I visited a maker of teaching equipment that sells from a catalogue to schools, training centres and small workshops. They want a desktop palletizing robot arm, for lessons in automation and for light sorting and stacking. They plan 300 a year at a middle price: it has to look and last like a machine, but a school must be able to buy several.

What it has to do:
- Lift a 500 g part by suction from the bench, 280 mm from the swing axis, and set it on a stack 100 mm high at the same distance.
- Keep the part level all the way, without pupils having to program that.
- Swing through at least 200° at 90°/s, with the arm's joints at 60°/s.
- Come back to a taught place within 0.5 mm.
- Stand free on a bench with that load, and also take bolts.

One teacher carries it, so 5 kg at most. With the arm forward it may be 220 mm wide, for the bays of their trolleys. It works in dry rooms at 10 to 35 °C, about four hours a day.

It must take what their kits already hold: a 12 V, 60 W adapter with a 5.5 × 2.1 mm plug, a sprung cup holder with M10 × 1 thread, and a three-wire M18 × 1 sensor beside the cup. Classrooms have no compressed air. Pupils work it from laptops by Wi-Fi. A stop button must halt all movement without relying on software, and must not drop the part.

They have a general machine shop with CNC mills, lathes, a press brake, a laser, printers and a small assembly room. Their regular suppliers do castings, mouldings, gears, springs, extrusions, coatings and circuit boards.

**Design reasoning**

**What 500 g at 280 mm asks**

The cup hangs 36 mm ahead of the wrist and 63 mm below it. To touch the bench at 280 mm, the wrist must therefore stand 244 mm out and 63 mm up. For the stack it goes 100 mm higher. The load pulls with 4.9 N and tilts the swing bearing with 4.9 × 0.28 = 1.4 N m, or a little over 2 N m with the arm's own weight.

**Keeping the motors off the arm**

A geared stepper of the right size weighs 0.56 kg, more than the payload. At the elbow, 130 mm out with the upper arm at its lowest, it would add 0.56 × 9.81 × 0.13 = 0.71 N m to the shoulder. That takes 1.2 N m to 1.9 N m, against 1.98 N m available.

So all three motors ride on the turntable. The shoulder motor turns the upper arm directly. The motor opposite turns a 40 mm crank, and a rod carries that motion to a 40 mm tail on the forearm.

**Level by rods, not by a fourth motor**

A wrist motor would need its own cable and program, and would hang at the worst place. I use two more parallelograms with 40 mm short sides. One rod runs from a fixed post on the turntable to a rocker at the elbow, and a second from the rocker to the wrist block. The tool stays level in every pose. The moment of the overhanging cup goes into the post, not into the motors.

**Link lengths and shoulder height**

The upper arm is 135 mm, the forearm 160 mm, and the shoulder stands 118 mm above the bench. At 280 mm the bench needs the upper arm 68° forward and the forearm 42° down. The stack needs 44° and 19°. Both lie inside the ranges of 75° and 80°.

The swing motor stands between the uprights, shaft down, with its shaft held in a hub on the base. Under the turntable, its 66 mm would have to fit into a taller base.

**A swing axis that does not wobble**

The gearbox's own output bearings sit 8 mm apart. Each 0.01 mm of play there would show as 0.01 × 280 / 8 = 0.35 mm at the cup. The turret therefore sits on a preloaded crossed roller bearing, 50 × 61 × 5 mm, with both rings clamped. The gearbox only turns it.

**Three equal drives**

- **Gearmotor:** a NEMA 17 stepper with a 10:1 planetary stage holds 0.275 × 10 × 0.96 = 2.64 N m. I count on three quarters of that at speed, 1.98 N m.
- **Shoulder:** 0.82 kg hangs at the elbow, so it needs 0.82 × 9.81 × 0.13 + 0.17 for the upper arm = 1.2 N m. A 5:1 stage would give 0.99 N m and fail.
- **Forearm:** 0.61 × 9.81 × 0.16 + 0.12 for the forearm = 1.1 N m.
- **Swing:** gravity does not load it. Load, arm and turret stay under 0.08 kg m². Reaching 90°/s in 0.2 s takes 0.08 × 7.9 = 0.6 N m.

Steel hubs with 2 mm keys join the shafts to the arm. The near side of the upper arm is screwed to its hub. The far side runs on a 15 × 21 mm bearing on the crank hub's sleeve.

**Fitting two motors into 220 mm**

The uprights stand 45 mm apart, with the 40 mm wide upper arm between them. With two 5 mm plates and two 66 mm gearmotors the width is 45 + 10 + 132 = 187 mm. The two shafts must be in line, so 4 mm dowels in the turntable locate each upright.

**Channels, plates and turned parts at 300 a year**

Casting dies would not pay back at this number. Each arm link is one channel of 2.5 mm 5052 sheet: laser-cut, folded, then bored in line, because a fold alone cannot hold two bearing seats true. Two loose plates on spacers would be simpler, but twist more. The channel also guides the hose and cable.

Base plate, turntable, crank, rocker, rods and electronics bracket are laser-cut 6061 plate, and the holes for pins, bearings and pilots are reamed afterwards. Uprights, post and wrist block are milled, since they need faces in several directions. Hubs and the spigot are turned from free-cutting steel, pins and shafts from stainless steel, and bushes from brass. Covers, caps and one switch holder are printed in PETG. The tool plate is clear acrylic.

**Suction, stop and supply**

A small 12 V diaphragm pump rides on the turret. The swing's 7.9 × 0.28 = 2.2 m/s², with friction of 0.5 and twofold safety, asks for 2 × 0.5 × (9.81 + 2.2 / 0.5) = 14 N. At 35 kPa a 20 mm cup, 18.4 mm inside its lip, would hold only π × 9.2² × 0.035 = 9.3 N. So I use a 30 mm cup, 28.4 mm inside its lip, which holds π × 14.2² × 0.035 = 22 N. The stop button can brake the swing harder. Load and tool alone bring 0.61 × 0.28² = 0.048 kg m², so it brakes with at most about 2.64 / 0.048 × 0.28 = 15 m/s². That takes 0.5 × (9.81 + 15 / 0.5) = 20 N without any safety, which the 30 mm cup holds only 1.1-fold. Seen from above, its lip passes the sensor's lens by only 1.4 mm, so the sensor's view is to be tested. A three-way valve vents the cup to let go.

The controller board carries the Wi-Fi module and three plug-in stepper drivers. The stop button clears a hardware latch that blocks the step signals, while motors and pump stay on. A broken stop wire does the same.

The motors take 3 × 2 × 4.83 × 0.84 = 24 W, pump and valve 6 W.

**What crosses the joints**

With the controller on the turret, only the base switch's two wires run from base to turret, in a loose loop under the turntable. The adapter's lead plugs into the turret and swings with it. Sensor cable and air hose, each 4 mm thick, run inside both channels with 50 mm to spare for the elbow.

**Building it from the middle outwards**

The levelling rods, rocker and wrist block are linked first, then the forearm and upper arm go over them. The arm is screwed to the turntable by its post. The swing bearing goes on from below, its screws driven through holes in the base hub. The base plate follows.

Each upright then slides in from the side with its gearmotor, shaft into hub, until it meets its dowels. Either of these two gearmotors comes out the same way, the shoulder's once the pump is off, without opening the arm. Covers and caps are held by thin tape and peel off.

**Check against the brief**

- **500 g at 280 mm, bench and 100 mm stack:** met in reach and holding torque; the cup's grip in motion is to be tested.
- **Standing free:** met by estimate. A lighter 155 mm base plate, with its front feet 55 mm ahead of the axis, would tip at about 300 mm, and the arm reaches 320 mm. So the plate is 210 mm square, with feet 92 mm out on every side. At 320 mm, shoulder, forearm and post carry 1.2 + 1.1 + 0.2 = 2.5 N m. Robot and load weigh 4.7 × 9.81 = 46 N, which puts their centre of mass 2.5 / 46 = 54 mm out and leaves 38 mm. Sudden stops release at most 0.1 J from the swing and 0.05 J from the sinking arm. With the centre of mass 100 mm up, tipping over takes 46 × (√(0.1² + 0.038²) − 0.1) = 0.32 J. For quick work the feet come off and four M4 screws hold the plate to the bench.
- **Level part:** met for the tool, by geometry. A part gripped off its centre can still tilt on the soft cup; to be tested.
- **Swing:** met, 240°.
- **90 and 60°/s:** to be tested, as the running torque is assumed.
- **0.5 mm:** to be tested. The gearbox's 15 arcmin of play is 1.2 mm at 280 mm on the swing axis, so a place approached from both sides would be missed. The controller therefore ends every swing with a slow last degree from the same side: coming from there, it first brakes 1° short, and coming from the other, 1° too far. Braking hard at the place itself would let the turret run on through the play. The slow degree takes up the 0.25° of play and leaves one microstep of 1.8 / 16 / 10 = 0.011°, or 0.05 mm, besides what bearings and links give.
- **Width:** met, 210 mm at the base plate and 187 mm at the motors.
- **Mass:** met by estimate, 4.2 kg, which leaves 0.8 kg for the brakes.
- **Adapter:** met, about 35 W of 60 W, which leaves 25 W for the brakes.
- **Cup holder and sensor:** met, in 10.2 and 18.5 mm holes.
- **No compressed air:** met, with a pump on board.
- **Wi-Fi:** provided by a module on the controller; to be tested.
- **Stop:** the latch is provided in hardware, but a prompt halt isn't shown. With its steps cut off, a motor takes up only about 2 × 0.275 / 50 = 0.011 J before it slips by one of its 50 teeth, against 0.1 J in the swing. The turret could run on and a sinking arm fall further, so the latch needs a braking ramp in hardware. Whether the cup keeps the part when a full swing is stopped is to be tested.
- **Four hours a day at 35 °C:** motor heat to be tested. Life isn't shown: the rated hours of pump and gearboxes must be set against this use.
- **Middle price:** not costed; parts and work must be priced before release.

Some weak spots stay open. Safety without power is missed: the arm sinks and must be parked first. A pulled plug could bring it down on a hand, so shoulder and forearm need power-off brakes, with only (220 − 187) / 2 = 16.5 mm free behind each motor. Whether a brake that slim holds the shoulder's 1.2 / 10 = 0.12 N m at the motor must still be checked. There are no hard stops, only home switches, so lost steps or a software fault could carry the arm past its limits. Swing, shoulder and forearm need fixed stops, and so does the angle at the elbow. The controller keeps the elbow between 20° and 150°, or the linkages would fold or straighten too far. When the cup is less than 20 mm above the bench, it also keeps it at least 165 mm from the axis, clear of the base plate's corners. The shoulder hangs on the two gearboxes' 8 mm shafts, which saves bearings in the uprights but adds their play. If that spoils the 0.5 mm, the uprights must get bearings after all.

**Not yet in the model below**

The power-off brakes for shoulder and forearm, the fixed stops and the latch's braking ramp. They hold up its release.

design.py (build123d, millimetres) builds the pieces and their assembly, and ends with product, the parts list, where each made piece names the folder of its shop programs. Its other words: bodies: what moves as one, the first standing still; joins: how the copies of a body hold; joints: a tree, each at 0 in the pose drawn; stops: copies that meet at the end of a range; loops: pins that close a linkage; couples: gears, screws, belts and cables; springs: their two ends; cables: drawn only; order: each copy with the way it comes from, and how far; show: about six seconds of the product at work; bends: pressed aside as the other moves; yearly: how many are made in a year; spec: the ratings, loads, sizes and flows of such a product; drives: what moves each axis; tools: tool points with their payload; unit: two parts of one bought reducer or screw. Part 1 of 3:

FILE: design.py
"""Three-axis desktop palletizing arm: three geared steppers on a turntable, parallel rods"""

from math import acos, atan2, cos, degrees, hypot, radians, sin

from build123d import *


# ---- Axes and pose. The arm points to -x; a heading runs from +x toward +z.
SHOULDER_Z = 118
UPPER_LENGTH, FORE_LENGTH, LEVER = 135, 160, 40  # LEVER: short side of all three parallelograms
BASE_TURN, UPPER_LEAN, FORE_SLOPE = 1.7, 10, 46.5
FORE_DROOP = 3.5  # the wrist lies this far under the line of the forearm's back
ANCHOR_RISE = 3.5
BASE_SWING, LEAN_RANGE, SLOPE_RANGE = 120, (-15, 75), (0, 80)

# ---- Fits
SLIP, TIGHT, SNUG, PILOT_PLAY, END_PLAY = 0.02, 0.02, 0.01, 0.04, 0.1  # SNUG: N7 seat of a miniature bearing
SHEET_PLAY = 0.2  # under each circlip that bears on a plate or a channel, for the sheet's tolerance
NIP = 0.3  # left open where screws must squeeze a bearing's ring, which may be under its width
CHAMFER = 0.3
CLEAR = {2: 2.4, 2.5: 2.9, 3: 3.4, 4: 4.5}  # clearance holes, ISO 273
PITCH = {2: 0.4, 2.5: 0.45, 3: 0.5, 4: 0.7, 5: 0.8}
SUNK_HEAD = {2: 4.6, 3: 6.8, 4: 9.2}  # countersinks for ISO 10642

# ---- Base
FOOT_D, FOOT_TIP_D, FOOT_H, FOOT_SEAT, FOOT_SQUARE = 20, 16, 10, 4, 184
BASE_SIDE, BASE_T, BASE_CORNER = 210, 5, 8
BASE_TOP = FOOT_H + BASE_T
HUB_D, HUB_T, HUB_BOLT_R = 80, 5, 36
HUB_PILOT_D, HUB_PILOT_H, HUB_BOSS_D, HUB_BOSS_H = 22, 4.6, 17, 14
HUB_FIX_R, HUB_ACCESS_D = 24, 8.5  # screws from under the base plate; ways through to the spigot's screws
HUB_SET_Z, HUB_SET_ANGLES = -1.8, (0, 90)  # one set screw on the key and one on the shaft
SLEW_BORE, SLEW_D, SLEW_W, SLEW_SHOULDERS = 50, 61, 5, (53, 58)  # crossed roller bearing 5005
REGISTER_D, REGISTER_H = SLEW_D - TIGHT - PILOT_PLAY, 3
RING_T, RING_COLLAR_D, RING_LIP = 5, 65, 1.4
SLEW_Z = BASE_TOP + HUB_T + REGISTER_H
SPIGOT_H, SPIGOT_SHOULDER, SPIGOT_BORE, SPIGOT_POCKET = 9, 2, 19, (7.5, 4.2)
SLEW_SPACER_H, SLEW_SPACER_BORE = SPIGOT_H - SPIGOT_SHOULDER - SLEW_W, SLEW_BORE + 0.1
BASE_SWITCH_AT, BASE_SWITCH_HEADING = (39, -34.8), 147

# ---- Turret
TABLE_Z, TABLE_T, TABLE_W, TABLE_NOSE_R, TABLE_TAIL_R = 30, 5, 80, 52, 63
TABLE_TOP = TABLE_Z + TABLE_T
STRIKER_R = 45  # at the ends of the ranges this screw and the two other trips sink their switches' plungers 0.75 mm; they snap at 0.5
UPRIGHT_W, UPRIGHT_T, UPRIGHT_Y, UPRIGHT_ABOVE, UPRIGHT_BEVEL = 58, 5, 22.5, 25.5, 18
UPRIGHT_BELOW = SHOULDER_Z - TABLE_TOP
UPRIGHT_FOOT_W, UPRIGHT_FOOT_T, UPRIGHT_BOLT_X, UPRIGHT_BOLT_OUT = 15, 5, 25, 10.5
UPRIGHT_POCKET = (8, 2.4)
DOWEL_D, DOWEL_L, DOWEL_X, DOWEL_SEAT = 4, 8, 14, (4.8, 4.5, 1.5)  # each upright's seats: height, depth, corner radius
UPRIGHT_SPARE_D, UPRIGHT_SPARE_DOWN = 4.2, (34, 64)
UPRIGHT_EDGE_DOWN, EDGE_THREAD = (29.5, 34.5), 9
ANCHOR_Y, ANCHOR_T, ANCHOR_FRONT, ANCHOR_STEP, ANCHOR_CORNER = -7.5, 7, 9, 10, 3
ANCHOR_BOLTS_X, ANCHOR_BRACKET_Z = (-5, 3), (55, 76)

# ---- Gearmotor: NEMA 17 stepper on a 42 mm planetary gearbox; z = 0 is the mounting face
FRAME, MOTOR_BOLTS = 42.3, 31
GEAR_D, GEAR_FLANGE, GEAR_RING, GEAR_ADAPTER = 42, 6, 18.5, 8
GEAR_LENGTH = GEAR_FLANGE + GEAR_RING + GEAR_ADAPTER
FRONT_BELL, STACK, REAR_BELL = 8, 16, 9.5
MOTOR_BACK = GEAR_LENGTH + FRONT_BELL + STACK + REAR_BELL
BELL_BEVEL, STACK_D = 4, 51
GEAR_PILOT_D, GEAR_PILOT_H, GEAR_BOLT_R, GEAR_THREAD = 22, 2, 16, 9.5
SHAFT_D, SHAFT_L = 8, 23.5
KEY_W, KEY_L, KEY_FROM, KEY_SEAT, KEYWAY_TO = 2, 12, 11, 2.8, 5  # DIN 6885
MODULE, SUN_TEETH, PLANET_TEETH = 0.3, 12, 48
RING_TEETH = SUN_TEETH + 2 * PLANET_TEETH
RATIO = 1 + RING_TEETH / SUN_TEETH
PLANET_R, PLANET_W, PLANET_Z = MODULE * (SUN_TEETH + PLANET_TEETH) / 2, 7, -23
SIDE_SCREW_Z, MOTOR_SOCKET_Z = -28, -MOTOR_BACK + 5.5
MOTOR_TORQUE, RUNNING_SHARE, GEAR_EFFICIENCY = 0.275, 0.75, 0.96  # holding torque, and the share of it that is left at full speed

# ---- Drive hubs and crank
DRIVE_FLANGE_D, DRIVE_FLANGE_T, DRIVE_BOLT_R = 29, 6, 11
DRIVE_PILOT_D, DRIVE_PILOT_H, DRIVE_BOSS_D, DRIVE_BOSS_H = 15, 2.4, 17, 4
CRANK_FLANGE_T, CRANK_SET_Z = 4, 11.5
CRANK_Y, LOBE_R, LOBE_LAG = 2.5, 6, 14  # the lobe trips the forearm's home switch
CRANK_WAIST = (25, 21, -10)  # clears the base motor's socket
CHEEK_BEARING = (15, 21, 4, 22.5, 0.8)  # F6702: bore, outside, width, flange, its thickness

# ---- Arm channels. X runs from a link's first axis to its second, Y toward its back.
SHEET, BEND_R = 2.5, 2.5
RELIEF = 1.3  # the cheeks' edges stay this far under the bends
UPPER_W, UPPER_BACK, UPPER_WEB = 40, 51, (19, 120.5)
UPPER_BOSS_R, UPPER_WAIST, HEAD_AT, HEAD_R = 15.5, 24, (136, 10), 29.5
UPPER_WINDOW = (44.5, 98, 25.5, 21)  # from, to, height, width
UPPER_STANDOFFS = [(49, 3.5), (94, 3.5)]
UPPER_COVER_X, UPPER_COVER_L, UPPER_SLOT = 74.5, 65, (35.5, 17.5)
FORE_W, FORE_BACK, FORE_WEB = 30, 48.5, (25, 120)
FORE_BELLY, FORE_KNEE, FORE_BROW = -1, 124.5, 137
NOSE_AT, NOSE_R = (153.5, -2.5), 21
FORE_HUMP, FORE_SCOOP, FORE_HORN, FORE_BOSS_R, FORE_HEEL = (0, 8, 27), (7, 42.5, -8), 15.5, 10, (-26.2, 15)
FORE_WINDOW = (43.5, 114, 23.5, 20)
FORE_STANDOFFS = [(41.5, 2.5), (111, 2.5)]
FORE_COVER_X, FORE_COVER_L, FORE_SLOT = 73.5, 75, (48.5, 12.5)
STANDOFF_AF = 4.7
COVER_WALL, COVER_RISE, COVER_SKIRT, COVER_PLAY, COVER_EDGE = 3.2, 5, 10.4, 0.3, 1.6
COVER_CROWN, COVER_BEVEL = 2, (3.5, 2.4)
COLLAR_T, COLLAR_H = 1.2, 2.4
CAP_D, CAP_H, CAP_BEVEL = 45, 4.6, 1.4
CAP_POCKET, PEG_D, PEG_HOLE, PEG_H, PEG_R = (15, 2.4), 4, 4.4, 2.2, 15

# ---- Rods, pins and their bearings
LINK_T, LINK_GAP, EYE_R, ROD_EYE_R, LUG_R, BAR_W = 4, 1, 7, 6.5, 5.5, 7
PIN_D, PIN_COLLAR_D, PIN_END = 6, 7.6, 0.8
PIN_SHOULDER = (9, 2)  # is pressed home against the pin's plate
TAIL_WASHER_D = 10
GROOVE_D, GROOVE_W, CLIP_T = 5.7, 0.8, 0.7  # DIN 471 circlip for a 6 mm shaft
PIVOT_BEARING = (6, 10, 3, 11.2, 0.6)  # MF106
PIVOT_D, PIVOT_W, PIVOT_LIP = PIVOT_BEARING[1], PIVOT_BEARING[2], PIVOT_BEARING[4]
PIVOT_SUNK, PIVOT_SEAT, CHEEK_SEAT = PIVOT_W - PIVOT_LIP, PIVOT_D - SNUG, CHEEK_BEARING[1] - SNUG
PIN_COLLAR = LINK_GAP + LINK_T - PIVOT_SUNK
ROCKER_Y, ROCKER_BOSS_R, ROCKER_BROW, ROCKER_TIP_R = -4.5, 10, (7, 15, 8), 2.5
ROCKER_WINDOW = [(-0.5, 32.5, 1), (-18, 14.5, 1.5), (7, 16, 3)]
BOW_AT, BOW_R, BOW_NOTCH = (150.5, 5.5), 6, (150, 2.3, 3.3)  # the front rod clears the standoffs with the forearm right down
AXLE_BEARING = (8, 12, 3.5, 13.6, 0.8)  # MF128 at elbow and wrist
AXLE_BORE, AXLE_W, AXLE_LIP = AXLE_BEARING[0], AXLE_BEARING[2], AXLE_BEARING[4]
AXLE_SUNK, AXLE_SEAT = AXLE_W - AXLE_LIP, AXLE_BEARING[1] - SNUG
BUSH_COLLAR_D, ROCKER_SEAT_D, ROCKER_HUB_D = 9.2, 15, 17

# ---- Wrist and tool. X runs forward from the wrist axis, Y up.
BLOCK_W, BLOCK_FRONT, BLOCK_TOP, BLOCK_R, BLOCK_FILLET = 20, 19.5, 3, 8, 4.5
TOOL_T, TOOL_Y, TOOL_ROOT, TOOL_TIP, TOOL_W, TOOL_NECK_W, TOOL_NECK = 3, -5, 10.5, 75, 24, 20, 42
CLAMP_X, TONGUE_W, TONGUE_FLARE = 16, 15, (20.5, 29)
JAW_GAP, JAW_CORNER = 3.3, 1.5  # the pocket takes the thickest acrylic sheet
TOOL_PINS, TOOL_PIN_HOLE = [(14.5, -4), (14.5, 4)], CLEAR[3]  # two set screws from below pin the plate in its pocket
CUP_X, SENSOR_X, CUP_HOLE, SENSOR_HOLE = 36, 61, 10.2, 18.5
SLEEVE_D, SLEEVE_L, SLEEVE_BELOW, SLEEVE_NUT = 10, 34, 4, (14, 3)
STEM_D, STEM_BELOW, STEM_STROKE, STEM_ABOVE = 6, 26, 12, 10
SPRING_D, SPRING_WIRE, SPRING_COILS, SPRING_FREE = 8.6, 0.6, 8, 32
FITTING_H, CUP_D, CUP_H = 9, 30, 19
SENSOR_D, SENSOR_L, SENSOR_BELOW, SENSOR_NUT_H, GLAND_OFF, GLAND_H = 18, 64.5, 31, 7.5, 4.5, 10.5

# ---- Electrics behind the turret. Places on bracket and controller are (y, z).
BRACKET_T, BRACKET_TOP, BRACKET_Y, BRACKET_R = 4, 96, (-46, 38), 10
BRACKET_WAIST, BRACKET_NOTCH = (-38.5, 73), (-22, -13.5, 84)
TAB_Y, TAB_W, TAB_H, TAB_PLAY = 24, 10, 4.5, 0.4
BOARD_T, BOARD_SIZE, BOARD_AT, BOARD_HOLE, PILLAR_L = 1.6, (72, 52), (-5, 65.5), 3.2, 18
BOARD_SCREWS = [(-27, 87.3), (20, 87.3), (-8.9, 44)]
DRIVERS_AT = [(5.2, z) for z in (49.5, 65.5, 81.5)]  # base, shoulder, forearm
DRIVER_SIZE, DRIVER_ROWS, INCH_PITCH, DRIVER_SOCKET_H, HEADER_H = (20.3, 15.2), 12.7, 2.54, 8.5, 2.5
MOTOR_SOCKETS_AT = [(24.5, z) for z in (48.5, 62.5, 76.5)]
POWER_SOCKETS_AT = [(-25.7, 44.3), (-17, 44.3)]  # pump, valve
LIMIT_SOCKET_AT, BUTTON_SOCKET_AT, HOME_SOCKET_AT, SENSOR_SOCKET_AT = (-13, 88), (-13, 81.5), (-13, 75), (18, 47)
JACK_AT, JACK_L, JACK_W, JACK_H = (-32.3, 46.6), 13.7, 9, 11
JACK_LEGS, JACK_SLOT = [(0, 0, 90), (-6, 0, 90), (-3, -4.7, 0)], (3, 1)
XH, PH = (2.5, 4.9, 5.75, 7), (2, 3.9, 4.5, 6)  # JST sockets: pitch, length over the end pins, width, height
SOCKET_WALL, SOCKET_FLOOR, PLUG_PROUD, ANGLED_LEGS = 0.6, 1.2, 2, 2.2
PUMP_D, PUMP_HEAD_D, PUMP_Y, PUMP_Z, PUMP_CAN, PUMP_HEAD = 24.4, 27, -45, 41, 30, 28
PUMP_PORT_Z, PUMP_PORT_R, PUMP_TAG_R = 8, 18, 9
LID_SCREW_R, LID_SCREW_ANGLES, LID_SCREW_SUNK, LID_SCREW_L = 11.5, (-60, 60, 180), 2, 8
TIE_Z, TIE_W, TIE_T, TIE_SLOT_Y = 68, 2.5, 1, -31.5
BUNDLE, RIBBON_TIE_AT, SENSOR_TIE_AT = (8.4, 4.2), (106, -38, 76), (65, 54, 64)
VALVE_AT, VALVE_SIZE, VALVE_HEAD, VALVE_SCREWS = (14, 96.5), (20, 12, 15), 11, [(9, 92.5), (19, 92.5)]
SWITCH_SIZE, SWITCH_HOLES, SWITCH_UNDER, SWITCH_TAG = (20, 10.2, 6.4), 9.5, 2.9, 3.5  # KW11 microswitch
ROLLER_AT, ROLLER_R, LEAF_T = (9, 10.3), 2.2, 0.3
PLUNGER_AT, PLUNGER_R = (-2.5, 7.5), 1
SHOULDER_SWITCH_AT = (-1, 94.9)  # x from the anchor pin, z
ELBOW_SWITCH_AT = (41, 12, 89.6)
HOLDER_Y, HOLDER_Z, HOLDER_ARM, HOLDER_SINK, HOLDER_PILOT = (3, 22.3, 29), (79.5, 93), 5.6, 4.6, 1.7
KEYPAD_SIZE, KEYPAD_Y, KEYPAD_PAD, KEYPAD_CORNER = (20, 52), -59, (9, 46, 3), 3
BUTTONS_Y, BUTTON_SIDE, BUTTON_H = (-13, 2, 17), 12, 3.5  # stop, home, start
BUTTON_LEG_X, BUTTON_LEG_Y = 6.25, 2.5
KEYPAD_WIRE_X = 8.5


def toward(start, length, heading):
    return start[0] + length * cos(radians(heading)), start[1] + length * sin(radians(heading))


UPPER_HEADING, FORE_HEADING, CRANK_HEADING = 90 + UPPER_LEAN, 180 + FORE_SLOPE, FORE_SLOPE - FORE_DROOP
ORIGIN = (0, 0)
SHOULDER = (0, SHOULDER_Z)
ELBOW = toward(SHOULDER, UPPER_LENGTH, UPPER_HEADING)
WRIST = toward(ELBOW, FORE_LENGTH, FORE_HEADING)
ANCHOR_PIN, ROCKER_REAR = toward(SHOULDER, LEVER, ANCHOR_RISE), toward(ELBOW, LEVER, ANCHOR_RISE)
ROCKER_TOP, WRIST_TOP = toward(ELBOW, LEVER, 90), toward(WRIST, LEVER, 90)
CRANK_PIN, TAIL_PIN = toward(SHOULDER, LEVER, CRANK_HEADING), toward(ELBOW, LEVER, CRANK_HEADING)
WRIST_IN_FOREARM = toward(ORIGIN, FORE_LENGTH, -FORE_DROOP)
ROCKER_EYES = [toward(ORIGIN, LEVER, 180 - ANCHOR_RISE), (0, LEVER)]
BLOCK_NODES = [(0, 0, BLOCK_R), (BLOCK_FRONT, -BLOCK_R), (BLOCK_FRONT, BLOCK_TOP), (BLOCK_R + BLOCK_FILLET, BLOCK_TOP + BLOCK_FILLET, -BLOCK_FILLET)]
ANCHOR_HEIGHT = ANCHOR_PIN[1] - TABLE_TOP
BRACKET_X = ANCHOR_PIN[0] + EYE_R
BOARD_X = BRACKET_X + BRACKET_T + PILLAR_L
PUMP_X = BRACKET_X - PUMP_D / 2
TOOL_Z = WRIST[1] + TOOL_Y
UPPER_IN, FORE_IN = UPPER_W / 2 - SHEET, FORE_W / 2 - SHEET
ELBOW_GROOVE, WRIST_GROOVE = UPPER_W / 2 + SHEET_PLAY, FORE_W / 2 + SHEET_PLAY
CRANK_SLEEVE_L = UPPER_W / 2 + CHEEK_BEARING[4] - CRANK_Y
BUSH_COLLAR = UPPER_IN - FORE_W / 2 - AXLE_LIP - END_PLAY
ROCKER_SLEEVE_L = FORE_W - 2 * (AXLE_SUNK + END_PLAY)
ROCKER_HUB_Y = (BUSH_COLLAR + AXLE_LIP - ROCKER_SLEEVE_L / 2, ROCKER_Y + LINK_T - AXLE_LIP)

# ---- Hole patterns
FEET = [(x * FOOT_SQUARE / 2, y * FOOT_SQUARE / 2) for x in (-1, 1) for y in (-1, 1)]
HUB_BOLTS = [toward(ORIGIN, HUB_BOLT_R, a) for a in range(0, 360, 90)]
HUB_FIXINGS = [toward(ORIGIN, HUB_FIX_R, a) for a in range(0, 360, 90)]
GEAR_BOLTS = [toward(ORIGIN, GEAR_BOLT_R, a) for a in range(45, 360, 90)]
DRIVE_BOLTS = [toward(ORIGIN, DRIVE_BOLT_R, a) for a in range(45, 360, 90)]
TIE_BOLTS = [(x * MOTOR_BOLTS / 2, y * MOTOR_BOLTS / 2) for x in (-1, 1) for y in (-1, 1)]
SWITCH_BOLTS = [(x * SWITCH_HOLES / 2, 0) for x in (-1, 1)]
BASE_SWITCH_BOLTS = [(x, side * y) for side in (1, -1) for x, y in (toward(BASE_SWITCH_AT, u, BASE_SWITCH_HEADING) for u, _ in SWITCH_BOLTS)]
UPRIGHT_BOLTS = [(x * UPRIGHT_BOLT_X, y * (UPRIGHT_Y + UPRIGHT_BOLT_OUT)) for y in (-1, 1) for x in (-1, 1)]
DOWELS = [(x * DOWEL_X, y * (UPRIGHT_Y + DOWEL_SEAT[1] - DOWEL_D / 2)) for y in (-1, 1) for x in (-1, 1)]
ANCHOR_MID_Y = ANCHOR_Y - ANCHOR_T / 2
ANCHOR_BOLTS = [(ANCHOR_PIN[0] + x, ANCHOR_MID_Y) for x in ANCHOR_BOLTS_X]
ANCHOR_SWITCH_BOLTS = [(SHOULDER_SWITCH_AT[0] + u, SHOULDER_SWITCH_AT[1] - ANCHOR_PIN[1]) for u, _ in SWITCH_BOLTS]
BRACKET_BOLTS = [(ANCHOR_MID_Y, z) for z in ANCHOR_BRACKET_Z]
CAP_OFFSET = hypot(UPPER_LENGTH - HEAD_AT[0], HEAD_AT[1])
CAP_TURN = degrees(atan2(-HEAD_AT[1], UPPER_LENGTH - HEAD_AT[0]))
PEG_HOLES = [toward(HEAD_AT, PEG_R, CAP_TURN + a) for a in (-90, 90)]

ON_FLOOR = (Align.CENTER, Align.CENTER, Align.MIN)
HANGING = (Align.CENTER, Align.CENTER, Align.MAX)


# ---------------------------------------------------------------- Shared sketches and cutters

def tangent_normal(first, second):
    """Heading of the outward normal of the tangent from one node (x, y, r) to the next."""
    (x0, y0, r0), (x1, y1, r1) = (*first, 0)[:3], (*second, 0)[:3]
    return degrees(atan2(y1 - y0, x1 - x0) - acos((r0 - r1) / hypot(x1 - x0, y1 - y0)))


def wrapped(*nodes):
    """Sketch bounded by tangents and arcs round the nodes, counter-clockwise: (x, y) a corner, (x, y, r) a round, r < 0 a hollow."""
    nodes = [(*node, 0)[:3] for node in nodes]
    runs = []
    for first, second in zip(nodes, nodes[1:] + nodes[:1]):
        out = tangent_normal(first, second)
        runs.append((toward(first, first[2], out), toward(second, second[2], out), out))
    with BuildSketch() as sketch:
        with BuildLine():
            for (x, y, r), before, after in zip(nodes, runs[-1:] + runs, runs):
                if r:
                    sweep = (after[2] - before[2]) % 360 - (360 if r < 0 else 0)
                    ThreePointArc(before[1], toward((x, y), r, before[2] + sweep / 2), after[0])
                Line(after[0], after[1])
        make_face()
    return sketch.sketch


def half_section(*points):
    """Sketch of (radius, z) points, to revolve about Z."""
    with BuildSketch(Plane.XZ) as sketch:
        with BuildLine():
            Polyline(*points, close=True)
        make_face()
    return sketch.sketch


def hexagon(across_flats, z=0):
    with BuildSketch(Plane.XY.offset(z)) as sketch:
        RegularPolygon(across_flats / 2, 6, major_radius=False)
    return sketch.sketch


def chamfered_hexagon(across_flats, height):
    """A nut's body, with its corners turned off at both ends."""
    r, c = across_flats / 2, across_flats / 20
    with BuildPart() as body:
        extrude(hexagon(across_flats), height)
        revolve(half_section((0, 0), (r - 0.1, 0), (r + 2 * c, c), (r + 2 * c, height - c), (r - 0.1, height), (0, height)), Axis.Z, mode=Mode.INTERSECT)
    return body.part


def tapped_hole(d, depth):
    """Cutter for a blind thread down from z = 0, drilled three pitches deeper."""
    with BuildPart() as cutter:
        Cylinder(d / 2, depth, align=HANGING)
        Cylinder((d - PITCH[d]) / 2, depth + 3 * PITCH[d], align=HANGING)
    return cutter.part


def mouths(builder, *diameters):
    """Rims of the fitting bores, which get a lead-in."""
    return builder.edges().filter_by(GeomType.CIRCLE).filter_by(lambda rim: any(abs(2 * rim.radius - d) < 0.001 for d in diameters) and rim.is_closed)


def keyway():
    """Cutter for a DIN 6885 keyway on the +X side of a hub's bore."""
    with BuildPart() as cutter:
        Box(KEYWAY_TO, KEY_W, 2 * SHAFT_L, align=(Align.MIN, Align.CENTER, Align.CENTER))
    return cutter.part


# ---------------------------------------------------------------- Base

def base_outline():
    with BuildSketch() as sketch:
        RectangleRounded(BASE_SIDE, BASE_SIDE, BASE_CORNER)
    return sketch.sketch


def make_base_plate():
    """Nothing stands out under it, so that it lies flat on a bench with its feet off."""
    with BuildPart() as plate:
        extrude(base_outline(), BASE_T)
        Hole(HUB_PILOT_D / 2)
        for d, places in ((4, FEET), (2, BASE_SWITCH_BOLTS)):
            with Locations(*places):
                Hole(d / 2)
        with Locations(*[Pos(x, y) * Rot(180, 0, 0) for x, y in HUB_FIXINGS]):
            CounterSinkHole(CLEAR[4] / 2, SUNK_HEAD[4] / 2, counter_sink_angle=90)
        chamfer(mouths(plate, HUB_PILOT_D).sort_by(Axis.Z)[-1], CHAMFER)
    return plate.part


def make_base_hub():
    """Locks the base gearbox's shaft to the plate; its register carries the bearing's outer ring."""
    pilot, register, boss, bore, c = (HUB_PILOT_D - PILOT_PLAY) / 2, REGISTER_D / 2, HUB_BOSS_D / 2, (SHAFT_D + SLIP) / 2, CHAMFER
    rim, step, recess = HUB_D / 2, HUB_T + REGISTER_H, SLEW_SHOULDERS[1] / 2
    with BuildPart() as hub:
        revolve(half_section((bore, -HUB_PILOT_H), (pilot - c, -HUB_PILOT_H), (pilot, c - HUB_PILOT_H), (pilot, 0), (rim - c, 0), (rim, c),
                             (rim, HUB_T - c), (rim - c, HUB_T), (register, HUB_T), (register, step - c), (register - c, step), (recess, step), (recess, HUB_T),
                             (boss, HUB_T), (boss, HUB_BOSS_H - c), (boss - c, HUB_BOSS_H), (bore + c, HUB_BOSS_H), (bore, HUB_BOSS_H - c)), Axis.Z)
        add(keyway(), mode=Mode.SUBTRACT)
        for d, places in ((3, HUB_BOLTS), (4, HUB_FIXINGS), (HUB_ACCESS_D, GEAR_BOLTS)):
            with Locations(*places):
                Hole(d / 2)
        with Locations(*[Rot(0, 0, a) * Pos(0, 0, HUB_SET_Z) * Rot(0, 90, 0) for a in HUB_SET_ANGLES]):
            Cylinder(3 / 2, HUB_PILOT_D, align=ON_FLOOR, mode=Mode.SUBTRACT)
    return hub.part


def make_bearing_ring():
    """Its lip clamps the bearing's outer ring down on the hub's register, with its screws at 0.5 N m; z = 0 is the hub's face."""
    rim, collar, seat, lip, c = HUB_D / 2, RING_COLLAR_D / 2, (SLEW_D - TIGHT) / 2, SLEW_SHOULDERS[1] / 2, CHAMFER
    shoulder = REGISTER_H + SLEW_W
    top = shoulder + RING_LIP
    with BuildPart() as ring:
        revolve(half_section((seat + c, NIP), (rim - c, NIP), (rim, NIP + c), (rim, RING_T - c), (rim - c, RING_T), (collar, RING_T), (collar, top - c),
                             (collar - c, top), (lip, top), (lip, shoulder), (seat, shoulder), (seat, NIP + c)), Axis.Z)
        with Locations(*HUB_BOLTS):
            Hole(CLEAR[3] / 2)
    return ring.part


def make_spigot():
    """The gearbox's screws draw it up, so that its shoulder clamps the bearing's inner ring and spacer to the turntable, whose underside is z = 0."""
    seat, race, pilot, bore, c = (SLEW_BORE - SLIP) / 2, SLEW_SHOULDERS[0] / 2, (GEAR_PILOT_D - PILOT_PLAY) / 2, SPIGOT_BORE / 2, CHAMFER
    shoulder = SPIGOT_SHOULDER - SPIGOT_H
    with BuildPart() as spigot:
        revolve(half_section((bore, -SPIGOT_H), (race, -SPIGOT_H), (race, shoulder), (seat, shoulder), (seat, -NIP - c), (seat - c, -NIP),
                             (pilot, -NIP), (pilot, GEAR_PILOT_H - c), (pilot - c, GEAR_PILOT_H), (bore, GEAR_PILOT_H)), Axis.Z)
        with Locations(Pos(0, 0, -SPIGOT_H) * Rot(180, 0, 0)), Locations(*GEAR_BOLTS):
            CounterBoreHole(CLEAR[4] / 2, SPIGOT_POCKET[0] / 2, SPIGOT_POCKET[1])
    return spigot.part


def make_bearing_spacer():
    with BuildPart() as spacer:
        Cylinder(SLEW_SHOULDERS[0] / 2, SLEW_SPACER_H, align=ON_FLOOR)
        Hole(SLEW_SPACER_BORE / 2)
    return spacer.part


def make_foot():
    with BuildPart() as foot:
        revolve(half_section((2, 0), (FOOT_D / 2, 0), (FOOT_TIP_D / 2 + 0.5, -FOOT_H), (4.5, -FOOT_H), (4.5, -FOOT_SEAT), (2, -FOOT_SEAT)), Axis.Z)
        fillet(foot.edges().filter_by(GeomType.CIRCLE).group_by(Axis.Z)[0].sort_by(SortBy.RADIUS)[-1], 2)
    return foot.part


# ---------------------------------------------------------------- Turret

def turntable_outline():
    nose, tail = ((r * r - TABLE_W ** 2 / 4) ** 0.5 for r in (TABLE_NOSE_R, TABLE_TAIL_R))
    side = TABLE_W / 2
    with BuildSketch() as sketch:
        with BuildLine():
            Line((-nose, -side), (tail, -side))
            ThreePointArc((tail, -side), (TABLE_TAIL_R, 0), (tail, side))
            Line((tail, side), (-nose, side))
            ThreePointArc((-nose, side), (-TABLE_NOSE_R, 0), (-nose, -side))
        make_face()
        with Locations(*[(BRACKET_X + BRACKET_T / 2, y) for y in (-TAB_Y, TAB_Y)]):
            Rectangle(BRACKET_T + TAB_PLAY, TAB_W + TAB_PLAY, mode=Mode.SUBTRACT)
    return sketch.sketch


def make_turntable():
    with BuildPart() as table:
        extrude(turntable_outline(), TABLE_T)
        Hole(GEAR_PILOT_D / 2)
        with Locations(*GEAR_BOLTS):
            Hole(CLEAR[4] / 2)
        with Locations(*UPRIGHT_BOLTS, (-STRIKER_R, 0)):
            Hole(3 / 2)
        with Locations(*DOWELS):
            Hole((DOWEL_D - TIGHT) / 2)
        with Locations(*[Pos(x, y) * Rot(180, 0, 0) for x, y in ANCHOR_BOLTS]):
            CounterSinkHole(CLEAR[3] / 2, SUNK_HEAD[3] / 2, counter_sink_angle=90)
        chamfer([*mouths(table, GEAR_PILOT_D), *mouths(table, DOWEL_D - TIGHT).group_by(Axis.Z)[-1]], CHAMFER)
    return table.part


def upright_outline():
    with BuildSketch() as sketch:
        with Locations((0, UPRIGHT_ABOVE)):
            Rectangle(UPRIGHT_W, UPRIGHT_ABOVE + UPRIGHT_BELOW, align=(Align.CENTER, Align.MAX))
        chamfer(sketch.vertices().group_by(Axis.Y)[-1], UPRIGHT_BEVEL)
    return sketch.sketch


def make_upright():
    """Carries a gearmotor on its outer face, and slides home on two dowels; the origin is on the shoulder axis, in the inner face."""
    height, depth, corner = DOWEL_SEAT
    with BuildPart() as upright:
        extrude(upright_outline(), UPRIGHT_T)
        with Locations((0, -UPRIGHT_BELOW, 0)):
            Box(UPRIGHT_W, UPRIGHT_FOOT_T, UPRIGHT_FOOT_W, align=(Align.CENTER, Align.MIN, Align.MIN))
        Hole(GEAR_PILOT_D / 2)
        with Locations(Rot(180, 0, 0)), Locations(*GEAR_BOLTS):
            CounterBoreHole(CLEAR[4] / 2, UPRIGHT_POCKET[0] / 2, UPRIGHT_POCKET[1])
        with Locations(*[(0, -down) for down in UPRIGHT_SPARE_DOWN]):
            Hole(UPRIGHT_SPARE_D / 2)
        with Locations(*[Pos(x * UPRIGHT_BOLT_X, -UPRIGHT_BELOW, UPRIGHT_BOLT_OUT) * Rot(90, 0, 0) for x in (-1, 1)]):
            Hole(CLEAR[3] / 2, UPRIGHT_FOOT_T)
        with Locations(*[Pos(-UPRIGHT_W / 2, -down, UPRIGHT_T / 2) * Rot(0, -90, 0) for down in UPRIGHT_EDGE_DOWN]):
            add(tapped_hole(2.5, EDGE_THREAD), mode=Mode.SUBTRACT)
        with BuildSketch():
            with Locations((-DOWEL_X, -UPRIGHT_BELOW), (DOWEL_X, -UPRIGHT_BELOW)):
                RectangleRounded(DOWEL_D + SLIP, 2 * height, corner)
        extrude(amount=depth, mode=Mode.SUBTRACT)
        chamfer(mouths(upright, GEAR_PILOT_D).sort_by(Axis.Z)[-1], CHAMFER)
    return upright.part


def anchor_outline():
    return wrapped((-ANCHOR_FRONT, -ANCHOR_HEIGHT), (EYE_R, -ANCHOR_HEIGHT), (0, 0, EYE_R), (ANCHOR_CORNER - ANCHOR_FRONT, EYE_R - ANCHOR_CORNER, ANCHOR_CORNER))


def make_anchor():
    """Post that holds the fixed pin of the levelling linkage, the shoulder's switch and the bracket; the origin is on the pin."""
    with BuildPart() as anchor:
        extrude(anchor_outline(), ANCHOR_T)
        with Locations((0, -ANCHOR_STEP, 0)):
            Box(4 * EYE_R, 4 * EYE_R, ANCHOR_T - LINK_T, align=(Align.CENTER, Align.MIN, Align.MIN), mode=Mode.SUBTRACT)
        Hole(PIN_D / 2)
        with Locations(*ANCHOR_SWITCH_BOLTS):
            Hole(2 / 2)
        with Locations(*[Pos(x, -ANCHOR_HEIGHT, ANCHOR_T / 2) * Rot(90, 0, 0) for x in ANCHOR_BOLTS_X],
                       *[Pos(EYE_R, z - ANCHOR_PIN[1], ANCHOR_T / 2) * Rot(0, 90, 0) for z in ANCHOR_BRACKET_Z]):
            add(tapped_hole(3, EDGE_THREAD), mode=Mode.SUBTRACT)
        chamfer(mouths(anchor, PIN_D).sort_by(Axis.Z)[0], CHAMFER)
    return anchor.part


def make_switch_holder():
    """Angle on the far upright's rear edge, for the forearm's switch; the origin is behind the switch's middle."""
    x0, y0, z0 = ELBOW_SWITCH_AT
    tip, inner, outer = (y - y0 for y in HOLDER_Y)
    root, bolt_y = UPRIGHT_W / 2 - x0, UPRIGHT_Y + UPRIGHT_T / 2 - y0
    bolts = [(bolt_y, SHOULDER_Z - down - z0) for down in UPRIGHT_EDGE_DOWN]
    with BuildPart() as holder:
        with BuildSketch(Plane.XY.offset(HOLDER_Z[0] - z0)):
            Polygon((0, tip), (HOLDER_ARM, tip), (HOLDER_ARM, outer), (root, outer), (root, inner), (0, inner), align=None)
        extrude(amount=HOLDER_Z[1] - HOLDER_Z[0])
        with BuildSketch(Plane.YZ.offset(HOLDER_ARM)):
            with Locations(*bolts):
                Circle(CLEAR[2.5] / 2)
            with Locations(*SWITCH_BOLTS):
                Circle(HOLDER_PILOT / 2)
        extrude(amount=root - HOLDER_ARM, mode=Mode.SUBTRACT)
        with BuildSketch(Plane.YZ.offset(HOLDER_ARM)):
            with Locations((bolt_y, (bolts[0][1] + bolts[1][1]) / 2)):
                SlotCenterToCenter(bolts[0][1] - bolts[1][1], 5, rotation=90)
        extrude(amount=-HOLDER_SINK, mode=Mode.SUBTRACT)
    return holder.part


def bracket_outline():
    (near, far), (waist, hip), (notch_from, notch_to, notch_z) = BRACKET_Y, BRACKET_WAIST, BRACKET_NOTCH
    with BuildSketch() as sketch:
        add(wrapped((near, TABLE_TOP), (far, TABLE_TOP), (far - BRACKET_R, BRACKET_TOP - BRACKET_R, BRACKET_R),
                    (waist + BRACKET_R, BRACKET_TOP - BRACKET_R, BRACKET_R), (waist - 2, hip + 2, -2), (near + 2, hip - 2, 2)))
        with Locations((-TAB_Y, TABLE_TOP), (TAB_Y, TABLE_TOP)):
            Rectangle(TAB_W, TAB_H, align=(Align.CENTER, Align.MAX))
        with Locations(((notch_from + notch_to) / 2, notch_z)):
            RectangleRounded(notch_to - notch_from, BRACKET_TOP, 2, align=(Align.CENTER, Align.MIN), mode=Mode.SUBTRACT)
        with Locations((TIE_SLOT_Y, TIE_Z)):
            SlotOverall(2 * BRACKET_T, BRACKET_T, rotation=90, mode=Mode.SUBTRACT)
    return sketch.sketch


def make_bracket():
    """Plate behind the turret for controller, pump and valve."""
    with BuildPart() as bracket:
        extrude(bracket_outline(), BRACKET_T)
        for d, places in ((CLEAR[3], BRACKET_BOLTS), (3, BOARD_SCREWS)):
            with Locations(*places):
                Hole(d / 2)
        with Locations(*[Pos(x, y) * Rot(180, 0, 0) for x, y in VALVE_SCREWS]):
            CounterSinkHole(CLEAR[2] / 2, SUNK_HEAD[2] / 2, counter_sink_angle=90)
    return bracket.part


# ---------------------------------------------------------------- Arms

def make_drive_hub():
    """Keyed to the shoulder gearbox's shaft; z = 0 is the face that the upper arm is screwed to."""
    pilot, rim, boss, bore, c = (DRIVE_PILOT_D - PILOT_PLAY) / 2, DRIVE_FLANGE_D / 2, DRIVE_BOSS_D / 2, (SHAFT_D + SLIP) / 2, CHAMFER
    low, top = -DRIVE_PILOT_H, DRIVE_FLANGE_T + DRIVE_BOSS_H
    with BuildPart() as hub:
        revolve(half_section((bore, low + c), (bore + c, low), (pilot - c, low), (pilot, low + c), (pilot, 0), (rim - c, 0), (rim, c), (rim, DRIVE_FLANGE_T - c),
                             (rim - c, DRIVE_FLANGE_T), (boss, DRIVE_FLANGE_T), (boss, top - c), (boss - c, top), (bore + c, top), (bore, top - c)), Axis.Z)
        add(keyway(), mode=Mode.SUBTRACT)
        with Locations(*DRIVE_BOLTS):
            Hole(3 / 2)
        with Locations(Pos(0, -rim, DRIVE_FLANGE_T / 2) * Rot(90, 0, 0)):
            Hole(3 / 2, rim)  # set screw
    return hub.part


def make_crank_hub():
    """Keyed to the forearm gearbox's shaft. Its flange lies behind the crank (z = 0), out of the drive rod's way, and its sleeve carries the far cheek's bearing."""
    sleeve, rim, bore, c = (CHEEK_BEARING[0] - SLIP) / 2, DRIVE_FLANGE_D / 2, (SHAFT_D + SLIP) / 2, CHAMFER
    low, top = -CRANK_FLANGE_T, CRANK_SLEEVE_L
    with BuildPart() as hub:
        revolve(half_section((bore, low + c), (bore + c, low), (rim - c, low), (rim, low + c), (rim, -c), (rim - c, 0), (sleeve, 0), (sleeve, top - c),
                             (sleeve - c, top), (bore + c, top), (bore, top - c)), Axis.Z)
        add(keyway(), mode=Mode.SUBTRACT)
        with Locations(*DRIVE_BOLTS):
            Hole(CLEAR[3] / 2)
        with Locations(Pos(0, 0, CRANK_SET_Z) * Rot(90, 0, 0)):
            Cylinder(3 / 2, rim, align=ON_FLOOR, mode=Mode.SUBTRACT)  # set screw
    return hub.part


def cheek_edge(back):
    return back - SHEET - BEND_R - RELIEF


def finished_cheek(blank, back, web, window):
    """A cheek with its window, and the strip that rises to the bend."""
    start, end, height, width = window
    with BuildSketch() as sketch:
        add(blank)
        with Locations((web[0], cheek_edge(back) - 1)):
            Rectangle(web[1] - web[0], RELIEF + 1, align=(Align.MIN, Align.MIN))
        with Locations(((start + end) / 2, height)):
            SlotCenterToCenter(end - start, width, mode=Mode.SUBTRACT)
    return sketch.sketch


def upper_cheek():
    edge = cheek_edge(UPPER_BACK)
    with BuildSketch() as blank:
        add(wrapped((0, 0, UPPER_BOSS_R), (UPPER_WAIST, 0), (UPPER_LENGTH, 0), (UPPER_LENGTH, edge), (0, edge)))
        with Locations(HEAD_AT):
            Circle(HEAD_R)
    return finished_cheek(blank.sketch, UPPER_BACK, UPPER_WEB, UPPER_WINDOW)


def fore_cheek(tail):
    """The far cheek has the tail that the drive rod pulls on."""
    edge = cheek_edge(FORE_BACK)
    heel = (-LEVER, 0, LUG_R) if tail else FORE_HEEL
    blank = wrapped((0, 0, FORE_BOSS_R), (2 * FORE_BOSS_R, FORE_BELLY), (FORE_KNEE, FORE_BELLY), (*NOSE_AT, NOSE_R), (FORE_BROW, edge),
                    (FORE_HORN, edge), FORE_SCOOP, FORE_HUMP, heel)
    return finished_cheek(blank, FORE_BACK, FORE_WEB, FORE_WINDOW)


def channel_web(width, back, web, cover_x, slot):
    """The back of a channel with its two bends, and the slot that locates its cover."""
    with BuildPart() as part:
        with BuildSketch(Plane.YZ.offset(web[0])):
            with Locations((back, 0)):
                RectangleRounded(back, width, SHEET + BEND_R, align=(Align.MAX, Align.CENTER))
            with Locations((back - SHEET, 0)):
                RectangleRounded(back, width - 2 * SHEET, BEND_R, align=(Align.MAX, Align.CENTER), mode=Mode.SUBTRACT)
            with Locations((back - SHEET - BEND_R, 0)):
                Rectangle(back, 2 * width, align=(Align.MAX, Align.CENTER), mode=Mode.SUBTRACT)
        extrude(amount=web[1] - web[0])
        with BuildSketch(Plane.XZ):
            with Locations((cover_x, 0)):
                SlotOverall(*slot)
        extrude(amount=-back, mode=Mode.SUBTRACT)
    return part.part


def make_upper_arm():
    with BuildPart() as arm:
        for z in (-UPPER_W / 2, UPPER_IN):
            extrude(Pos(0, 0, z) * upper_cheek(), SHEET, dir=(0, 0, 1))
        add(channel_web(UPPER_W, UPPER_BACK, UPPER_WEB, UPPER_COVER_X, UPPER_SLOT))
        for d, places in ((PIN_D, [(UPPER_LENGTH, 0)]), (CLEAR[3], UPPER_STANDOFFS), (PEG_HOLE, PEG_HOLES), (DRIVE_PILOT_D, [ORIGIN])):
            with Locations(*places):
                Hole(d / 2)
        with Locations((0, 0, UPPER_W / 2)):  # the far cheek takes the bearing
            Hole(CHEEK_SEAT / 2, SHEET)
        with Locations((0, 0, -UPPER_W / 2)):  # the near cheek takes the drive hub
            with Locations(*DRIVE_BOLTS):
                Hole(CLEAR[3] / 2, SHEET)
        rims = mouths(arm, PIN_D, CHEEK_SEAT).group_by(Axis.Z)
        chamfer(rims[0] + rims[-1], CHAMFER)
    return arm.part


def make_forearm():
    with BuildPart() as arm:
        for z, tail in ((-FORE_W / 2, False), (FORE_IN, True)):
            extrude(Pos(0, 0, z) * fore_cheek(tail), SHEET, dir=(0, 0, 1))
        add(channel_web(FORE_W, FORE_BACK, FORE_WEB, FORE_COVER_X, FORE_SLOT))
        for d, places in ((AXLE_SEAT, [ORIGIN]), (PIN_D, [WRIST_IN_FOREARM]), (CLEAR[3], FORE_STANDOFFS)):
            with Locations(*places):
                Hole(d / 2)
        rims = mouths(arm, PIN_D, AXLE_SEAT).group_by(Axis.Z)
        chamfer(rims[0] + rims[-1], CHAMFER)
        with Locations((-LEVER, 0)):  # the tail pin grips the sheet's whole thickness, and has the lead-in
            Hole(PIN_D / 2)
    return arm.part


def cover(arm_width, length, slot):
    """Crowned saddle over a channel's back (z = 0), with bevelled ends and a finger slot whose collar locates it."""
    inside, collar = arm_width + 2 * COVER_PLAY, [size - 2 * COVER_PLAY for size in slot]
    side, eaves, (bevel, drop) = inside / 2 + COVER_WALL, COVER_RISE - COVER_CROWN, COVER_BEVEL
    with BuildPart() as part:
        with BuildSketch(Plane.YZ) as section:
            with BuildLine():
                Polyline((-side, eaves), (-side, -COVER_SKIRT), (side, -COVER_SKIRT), (side, eaves))
                ThreePointArc((side, eaves), (0, COVER_RISE), (-side, eaves))
            make_face()
            fillet(section.vertices(), COVER_EDGE)
        extrude(amount=length / 2, both=True)
        with BuildSketch(Plane.XZ):
            Polygon((length / 2, COVER_RISE - drop), (length / 2, COVER_RISE + drop), (length / 2 - 2 * bevel, COVER_RISE + drop), align=None)
            mirror(about=Plane.YZ)
        extrude(amount=side, both=True, mode=Mode.SUBTRACT)
        Box(length, inside, COVER_SKIRT, align=HANGING, mode=Mode.SUBTRACT)
        with BuildSketch():
            SlotOverall(*collar)
        extrude(amount=-COLLAR_H)
        with BuildSketch():
            SlotOverall(*[size - 2 * COLLAR_T for size in collar])
        extrude(amount=COVER_RISE, both=True, mode=Mode.SUBTRACT)
    return part.part


def make_upper_cover():
    return cover(UPPER_W, UPPER_COVER_L, UPPER_SLOT)


def make_fore_cover():
    return cover(FORE_W, FORE_COVER_L, FORE_SLOT)


def make_elbow_cap():
    """Hides the elbow shaft's end and its circlip."""
    with BuildPart() as cap:
        Cylinder(CAP_D / 2, CAP_H, align=ON_FLOOR)
        chamfer(cap.edges().sort_by(Axis.Z)[-1], CAP_BEVEL)
        with Locations((CAP_OFFSET, 0)):
            Hole(CAP_POCKET[0] / 2, CAP_POCKET[1])
        with Locations((0, -PEG_R), (0, PEG_R)):
            Cylinder(PEG_D / 2, PEG_H, align=HANGING)
        chamfer(cap.edges().group_by(Axis.Z)[0], CHAMFER)
    return cap.part


# ---------------------------------------------------------------- Linkage

def crank_outline():
    lobe = toward(ORIGIN, LEVER, LOBE_LAG)
    return wrapped((0, 0, DRIVE_FLANGE_D / 2), (LEVER, 0, EYE_R), (*lobe, LOBE_R), CRANK_WAIST)


def make_crank():
    with BuildPart() as crank:
        extrude(crank_outline(), LINK_T)
        for d, places in ((CHEEK_BEARING[0], [ORIGIN]), (3, DRIVE_BOLTS), (PIN_D, [(LEVER, 0)])):
            with Locations(*places):
                Hole(d / 2)
        chamfer([mouths(crank, CHEEK_BEARING[0]).sort_by(Axis.Z)[0], mouths(crank, PIN_D).sort_by(Axis.Z)[-1]], CHAMFER)
    return crank.part


def rocker_outline():
    rear_eye, top_eye = ROCKER_EYES
    with BuildSketch() as sketch:
        add(wrapped((0, 0, ROCKER_BOSS_R), ROCKER_BROW, (*top_eye, ROCKER_TIP_R), (*rear_eye, ROCKER_TIP_R)))
        add(wrapped(*ROCKER_WINDOW), mode=Mode.SUBTRACT)
        with Locations(*ROCKER_EYES):
            Circle(LUG_R)
    return sketch.sketch


def make_rocker():
    """Passes the level from the rear rod to the front rod, round the elbow."""
    with BuildPart() as rocker:
        extrude(rocker_outline(), LINK_T)
        Hole(ROCKER_SEAT_D / 2)
        with Locations(*ROCKER_EYES):
            Hole(PIN_D / 2)
        chamfer(mouths(rocker, ROCKER_SEAT_D, PIN_D), CHAMFER)
    return rocker.part

def make_rocker_hub():
    """Bonded into the rocker up to its shoulder (z = 0), as a press would close its bore; its two bearings take the tilt of the rods' pull."""
    seat, body, bore, c = (ROCKER_SEAT_D - SLIP) / 2, ROCKER_HUB_D / 2, AXLE_SEAT / 2, CHAMFER
    low, top = (y - ROCKER_Y for y in ROCKER_HUB_Y)
    with BuildPart() as hub:
        revolve(half_section((bore, low + c), (bore + c, low), (body - c, low), (body, low + c), (body, 0), (seat, 0), (seat, top - c), (seat - c, top),
                             (bore + c, top), (bore, top - c)), Axis.Z)
    return hub.part


def rod_outline(length, bar):
    with BuildSketch() as sketch:
        add(bar)
        with Locations(ORIGIN, (length, 0)):
            Circle(ROD_EYE_R)
    return sketch.sketch


def upper_rod_outline():
    return rod_outline(UPPER_LENGTH, wrapped((0, 0, BAR_W / 2), (UPPER_LENGTH, 0, BAR_W / 2)))


def front_rod_outline():
    half, (x, y, r) = BAR_W / 2 - 0.5, BOW_NOTCH
    return rod_outline(FORE_LENGTH, wrapped((0, 0, half), (x, y, -r), (FORE_LENGTH, 0, ROD_EYE_R - 0.5), (*BOW_AT, BOW_R)))


def rod(outline, length):
    with BuildPart() as part:
        extrude(outline, LINK_T, dir=(0, 0, 1))
        with Locations(ORIGIN, (length, 0)):
            Hole(PIVOT_SEAT / 2)
        chamfer(mouths(part, PIVOT_SEAT), CHAMFER)
    return part.part


def make_upper_rod():
    """One keeps the rocker level, the other takes the crank's drive to the forearm's tail."""
    return rod(upper_rod_outline(), UPPER_LENGTH)


def make_front_rod():
    return rod(front_rod_outline(), FORE_LENGTH)


def grooved_pin(start, end, collar=0):
    """A 6 mm pin with a circlip groove outside each of the faces z = start and z = end, and a collar from z = 0, under which it is a press fit."""
    over, r = GROOVE_W + PIN_END, (PIN_D - SLIP) / 2
    with BuildPart() as pin:
        with Locations((0, 0, start - over)):
            Cylinder(r, end - start + 2 * over, align=ON_FLOOR)
        chamfer(pin.edges().filter_by(GeomType.CIRCLE), CHAMFER)
        for z in (start - GROOVE_W, end):
            revolve(half_section((GROOVE_D / 2, z), (PIN_D, z), (PIN_D, z + GROOVE_W), (GROOVE_D / 2, z + GROOVE_W)), Axis.Z, mode=Mode.SUBTRACT)
        if collar:
            Cylinder((PIN_D + TIGHT) / 2, -start, align=HANGING)
            Cylinder(PIN_SHOULDER[0] / 2, PIN_SHOULDER[1], align=ON_FLOOR)
            Cylinder(PIN_COLLAR_D / 2, collar, align=ON_FLOOR)
    return pin.part


def make_link_pin():
    return grooved_pin(-LINK_T - SHEET_PLAY, PIN_COLLAR + PIVOT_W, PIN_COLLAR)


def make_tail_pin():
    return grooved_pin(-SHEET - SHEET_PLAY, PIN_COLLAR + PIVOT_W, PIN_COLLAR)


def make_elbow_shaft():
    return grooved_pin(-ELBOW_GROOVE, ELBOW_GROOVE)


def make_wrist_shaft():
    return grooved_pin(-WRIST_GROOVE, WRIST_GROOVE)


def bush(length):
    """Bonded into the inner rings of its bearings, so that no loose spacer waits for the shaft; z = 0 is under its collar."""
    r, collar, bore, c = (AXLE_BORE - SLIP) / 2, BUSH_COLLAR_D / 2, PIN_D / 2, CHAMFER
    with BuildPart() as part:
        revolve(half_section((bore, c - length), (bore + c, -length), (r - c, -length), (r, c - length), (r, 0), (collar, 0), (collar, BUSH_COLLAR - c),
                             (collar - c, BUSH_COLLAR), (bore + c, BUSH_COLLAR), (bore, BUSH_COLLAR - c)), Axis.Z)
    return part.part


def make_axle_bush():
    return bush(AXLE_W)


def make_rocker_sleeve():
    return bush(ROCKER_SLEEVE_L - BUSH_COLLAR)


def make_circlip():
    with BuildPart() as clip:
        with BuildSketch():
            with Locations((-0.3, 0)):
                Circle(3.9)
            with Locations((4.1, 0)):
                RectangleRounded(3.2, 5.4, 1.2)
            Circle(GROOVE_D / 2, mode=Mode.SUBTRACT)
            Rectangle(PIN_D, 0.7, align=(Align.MIN, Align.CENTER), mode=Mode.SUBTRACT)
            with Locations((4.4, -1.5), (4.4, 1.5)):
                Circle(0.6, mode=Mode.SUBTRACT)
        extrude(amount=CLIP_T)
    return clip.part


# ---------------------------------------------------------------- Wrist and tool

def block_outline():
    return wrapped(*BLOCK_NODES)


def post_outline():
    return wrapped(*BLOCK_NODES, (0, LEVER, EYE_R))


def make_wrist_block():
    """Turns on the wrist shaft; the front rod holds its post upright, and its pocket takes the tool plate's tongue."""
    with BuildPart() as block:
        extrude(Pos(0, 0, ROCKER_Y) * post_outline(), LINK_T, dir=(0, 0, 1))
        extrude(Pos(0, 0, -BLOCK_W / 2) * block_outline(), BLOCK_W, dir=(0, 0, 1))
        Hole(AXLE_SEAT / 2)
        with Locations((0, LEVER)):
            Hole(PIN_D / 2)
        with BuildSketch(Plane.YZ.offset(TOOL_ROOT)):
            with Locations((TOOL_Y + JAW_GAP / 2, 0)):
                RectangleRounded(JAW_GAP, TONGUE_W + 2 * JAW_CORNER, JAW_CORNER)
        extrude(amount=BLOCK_FRONT, mode=Mode.SUBTRACT)
        with Locations(*[Pos(x, TOOL_Y + 1, z) * Rot(90, 0, 0) for x, z in TOOL_PINS]):
            Cylinder(3 / 2, BLOCK_R, align=ON_FLOOR, mode=Mode.SUBTRACT)
        with Locations(Pos(CLAMP_X, BLOCK_TOP, 0) * Rot(-90, 0, 0)):
            Hole(3 / 2, BLOCK_TOP - TOOL_Y - 1)
        chamfer([*mouths(block, AXLE_SEAT), mouths(block, PIN_D).sort_by(Axis.Z)[-1]], CHAMFER)
    return block.part


def tool_outline():
    tongue, neck, side, r = TONGUE_W / 2, TOOL_NECK_W / 2, TOOL_W / 2, 3
    edge = [(TOOL_ROOT + CHAMFER, tongue), (TONGUE_FLARE[0], tongue), (TONGUE_FLARE[1], neck), (TOOL_NECK, neck), (TOOL_NECK + 2 * r, side), (TOOL_TIP - r, side - r, r)]
    with BuildSketch() as sketch:
        add(wrapped(*[(x, -y, *radius) for x, y, *radius in edge], *edge[::-1]))
        for d, places in ((CUP_HOLE, [(CUP_X, 0)]), (SENSOR_HOLE, [(SENSOR_X, 0)]), (TOOL_PIN_HOLE, TOOL_PINS)):
            with Locations(*places):
                Circle(d / 2, mode=Mode.SUBTRACT)
    return sketch.sketch


def make_tool_plate():
    with BuildPart() as plate:
        extrude(tool_outline(), TOOL_T)
    return plate.part


def make_holder_sleeve():
    with BuildPart() as sleeve:
        Cylinder(SLEEVE_D / 2, SLEEVE_L, align=ON_FLOOR)
        chamfer(sleeve.edges().filter_by(GeomType.CIRCLE), 0.5)
        Hole(STEM_D / 2 + 0.03)
    return sleeve.part


def make_holder_stem():
    """Hollow plunger; z = 0 is the sleeve's lower end."""
    r, neck, top = STEM_D / 2, SLEEVE_L + 2.5, SLEEVE_L + STEM_ABOVE
    with BuildPart() as stem:
        revolve(half_section((0, -STEM_BELOW - 5), (2.5, -STEM_BELOW - 5), (2.5, -STEM_BELOW), (r + 0.5, -STEM_BELOW), (r + 0.5, -STEM_STROKE), (r, -STEM_STROKE),
                             (r, neck), (1.8, neck), (1.8, top - 4), (2.6, top - 4), (1.8, top), (0, top)), Axis.Z)
        extrude(hexagon(8, SLEEVE_L), neck - SLEEVE_L)
        Hole(1.2)
    return stem.part


def make_cup_spring():
    with BuildPart() as spring:
        Cylinder(SPRING_D / 2, STEM_BELOW, align=ON_FLOOR)
        Hole(SPRING_D / 2 - SPRING_WIRE)
    return spring.part


def make_cup_fitting():
    with BuildPart() as fitting:
        add(chamfered_hexagon(12, FITTING_H))
        revolve(half_section((0, -6), (3, -6), (4, -4.5), (4, -3.5), (3, -3.5), (3, 0), (0, 0)), Axis.Z)
        Hole(1.2)
        with Locations((0, 0, FITTING_H)):
            Hole(5 / 2, 6.5)
    return fitting.part


def make_cup():
    """Bellows cup; z = 0 is the top of its neck."""
    r, h = CUP_D / 2, CUP_H
    with BuildPart() as cup:
        revolve(half_section((3, 0), (3, -3.5), (4, -3.5), (4, -4.5), (3, -6), (3, -8), (5.5, -8.5), (r - 1.5, -11.5), (4.8, -15), (r - 0.8, -h), (r, -h), (r, 0.6 - h),
                             (6.3, -15), (r, -12), (r, -11), (6.5, -7.5), (6.5, 0)), Axis.Z)
    return cup.part


def make_sleeve_nut():
    with BuildPart() as nut:
        add(chamfered_hexagon(*SLEEVE_NUT))
        Hole(SLEEVE_D / 2)
    return nut.part


def make_sensor_barrel():
    with BuildPart() as barrel:
        Cylinder(SENSOR_D / 2, SENSOR_L, align=ON_FLOOR)
    return barrel.part


def make_sensor_lens():
    with BuildPart() as lens:
        Cylinder(SENSOR_D / 2 - 0.4, 2, align=HANGING)
        fillet(lens.edges().sort_by(Axis.Z)[0], 0.8)
    return lens.part


def make_sensor_cap():
    with BuildPart() as cap:
        Cylinder(SENSOR_D / 2 - 0.1, 2, align=ON_FLOOR)
        with Locations((0, GLAND_OFF, 2)):
            Cone(4, 3, GLAND_H - 2, align=ON_FLOOR)
        with Locations((0, -GLAND_OFF, 2)):
            Cylinder(1.8, 1.2, align=ON_FLOOR)  # range trimmer
    return cap.part


def make_sensor_nut():
    with BuildPart() as nut:
        with BuildSketch():
            Circle(12)
            with PolarLocations(12.1, 36):
                Circle(0.5, mode=Mode.SUBTRACT)
        extrude(amount=4)
        with BuildSketch(Plane.XY.offset(4)):
            RegularPolygon(11, 6, major_radius=False)
            Circle(11.5, mode=Mode.INTERSECT)
        extrude(amount=SENSOR_NUT_H - 4)
        Hole(SENSOR_D / 2)
    return nut.part


# ---------------------------------------------------------------- Gearmotor

def frame_section(z, bevel):
    with BuildSketch(Plane.XY.offset(z)) as sketch:
        Rectangle(FRAME, FRAME)
        chamfer(sketch.vertices(), bevel)
    return sketch.sketch


def make_gearbox_flange():
    with BuildPart() as flange:
        revolve(half_section((9.5, GEAR_PILOT_H), (GEAR_PILOT_D / 2 - CHAMFER, GEAR_PILOT_H), (GEAR_PILOT_D / 2, GEAR_PILOT_H - CHAMFER), (GEAR_PILOT_D / 2, 0), (GEAR_D / 2, 0),
                             (GEAR_D / 2, -GEAR_FLANGE), (19.5, -GEAR_FLANGE), (19.5, -12), (9.5, -12), (9.5, -6), (8.5, -6), (8.5, -4), (9.5, -4)), Axis.Z)
        with Locations(*GEAR_BOLTS):
            Hole(4 / 2, GEAR_THREAD)
    return flange.part


def side_screw_places():
    return [Rot(0, 0, a) * Pos(FRAME / 2, 0, SIDE_SCREW_Z) * Rot(0, 90, 0) for a in range(0, 360, 90)]


def make_gearbox_housing():
    """Ring gear and square motor adapter."""
    with BuildPart() as housing:
        with Locations((0, 0, -GEAR_FLANGE)):
            Cylinder(GEAR_D / 2, GEAR_RING, align=HANGING)
        extrude(frame_section(-GEAR_LENGTH, BELL_BEVEL), GEAR_ADAPTER)
        chamfer(housing.faces().sort_by(Axis.Z)[0].edges(), 0.4)
        Hole(19.5, 12)
        Hole(MODULE * RING_TEETH / 2, GEAR_FLANGE + GEAR_RING)
        Hole(GEAR_PILOT_D / 2)
        with Locations(*side_screw_places()):
            add(make_side_screw(recess=False), mode=Mode.SUBTRACT)
            with Locations((-6, 0, 0)):
                Hole(1.2, 2)  # grub screw that pins the ring gear
    return housing.part


def make_gearbox_carrier():
    """Planet carrier and output shaft."""
    with BuildPart() as carrier:
        revolve(half_section((0, -15.5), (14, -15.5), (14, -12.5), (5, -12.5), (5, -12), (SHAFT_D / 2, -12), (SHAFT_D / 2, SHAFT_L - 0.5), (SHAFT_D / 2 - 0.5, SHAFT_L), (0, SHAFT_L)), Axis.Z)
        with Locations((0, 0, PLANET_Z)), PolarLocations(PLANET_R, 3):
            Cylinder(2, PLANET_W + 1, align=ON_FLOOR)
        add(make_key(KEY_W - TIGHT), mode=Mode.SUBTRACT)
    return carrier.part
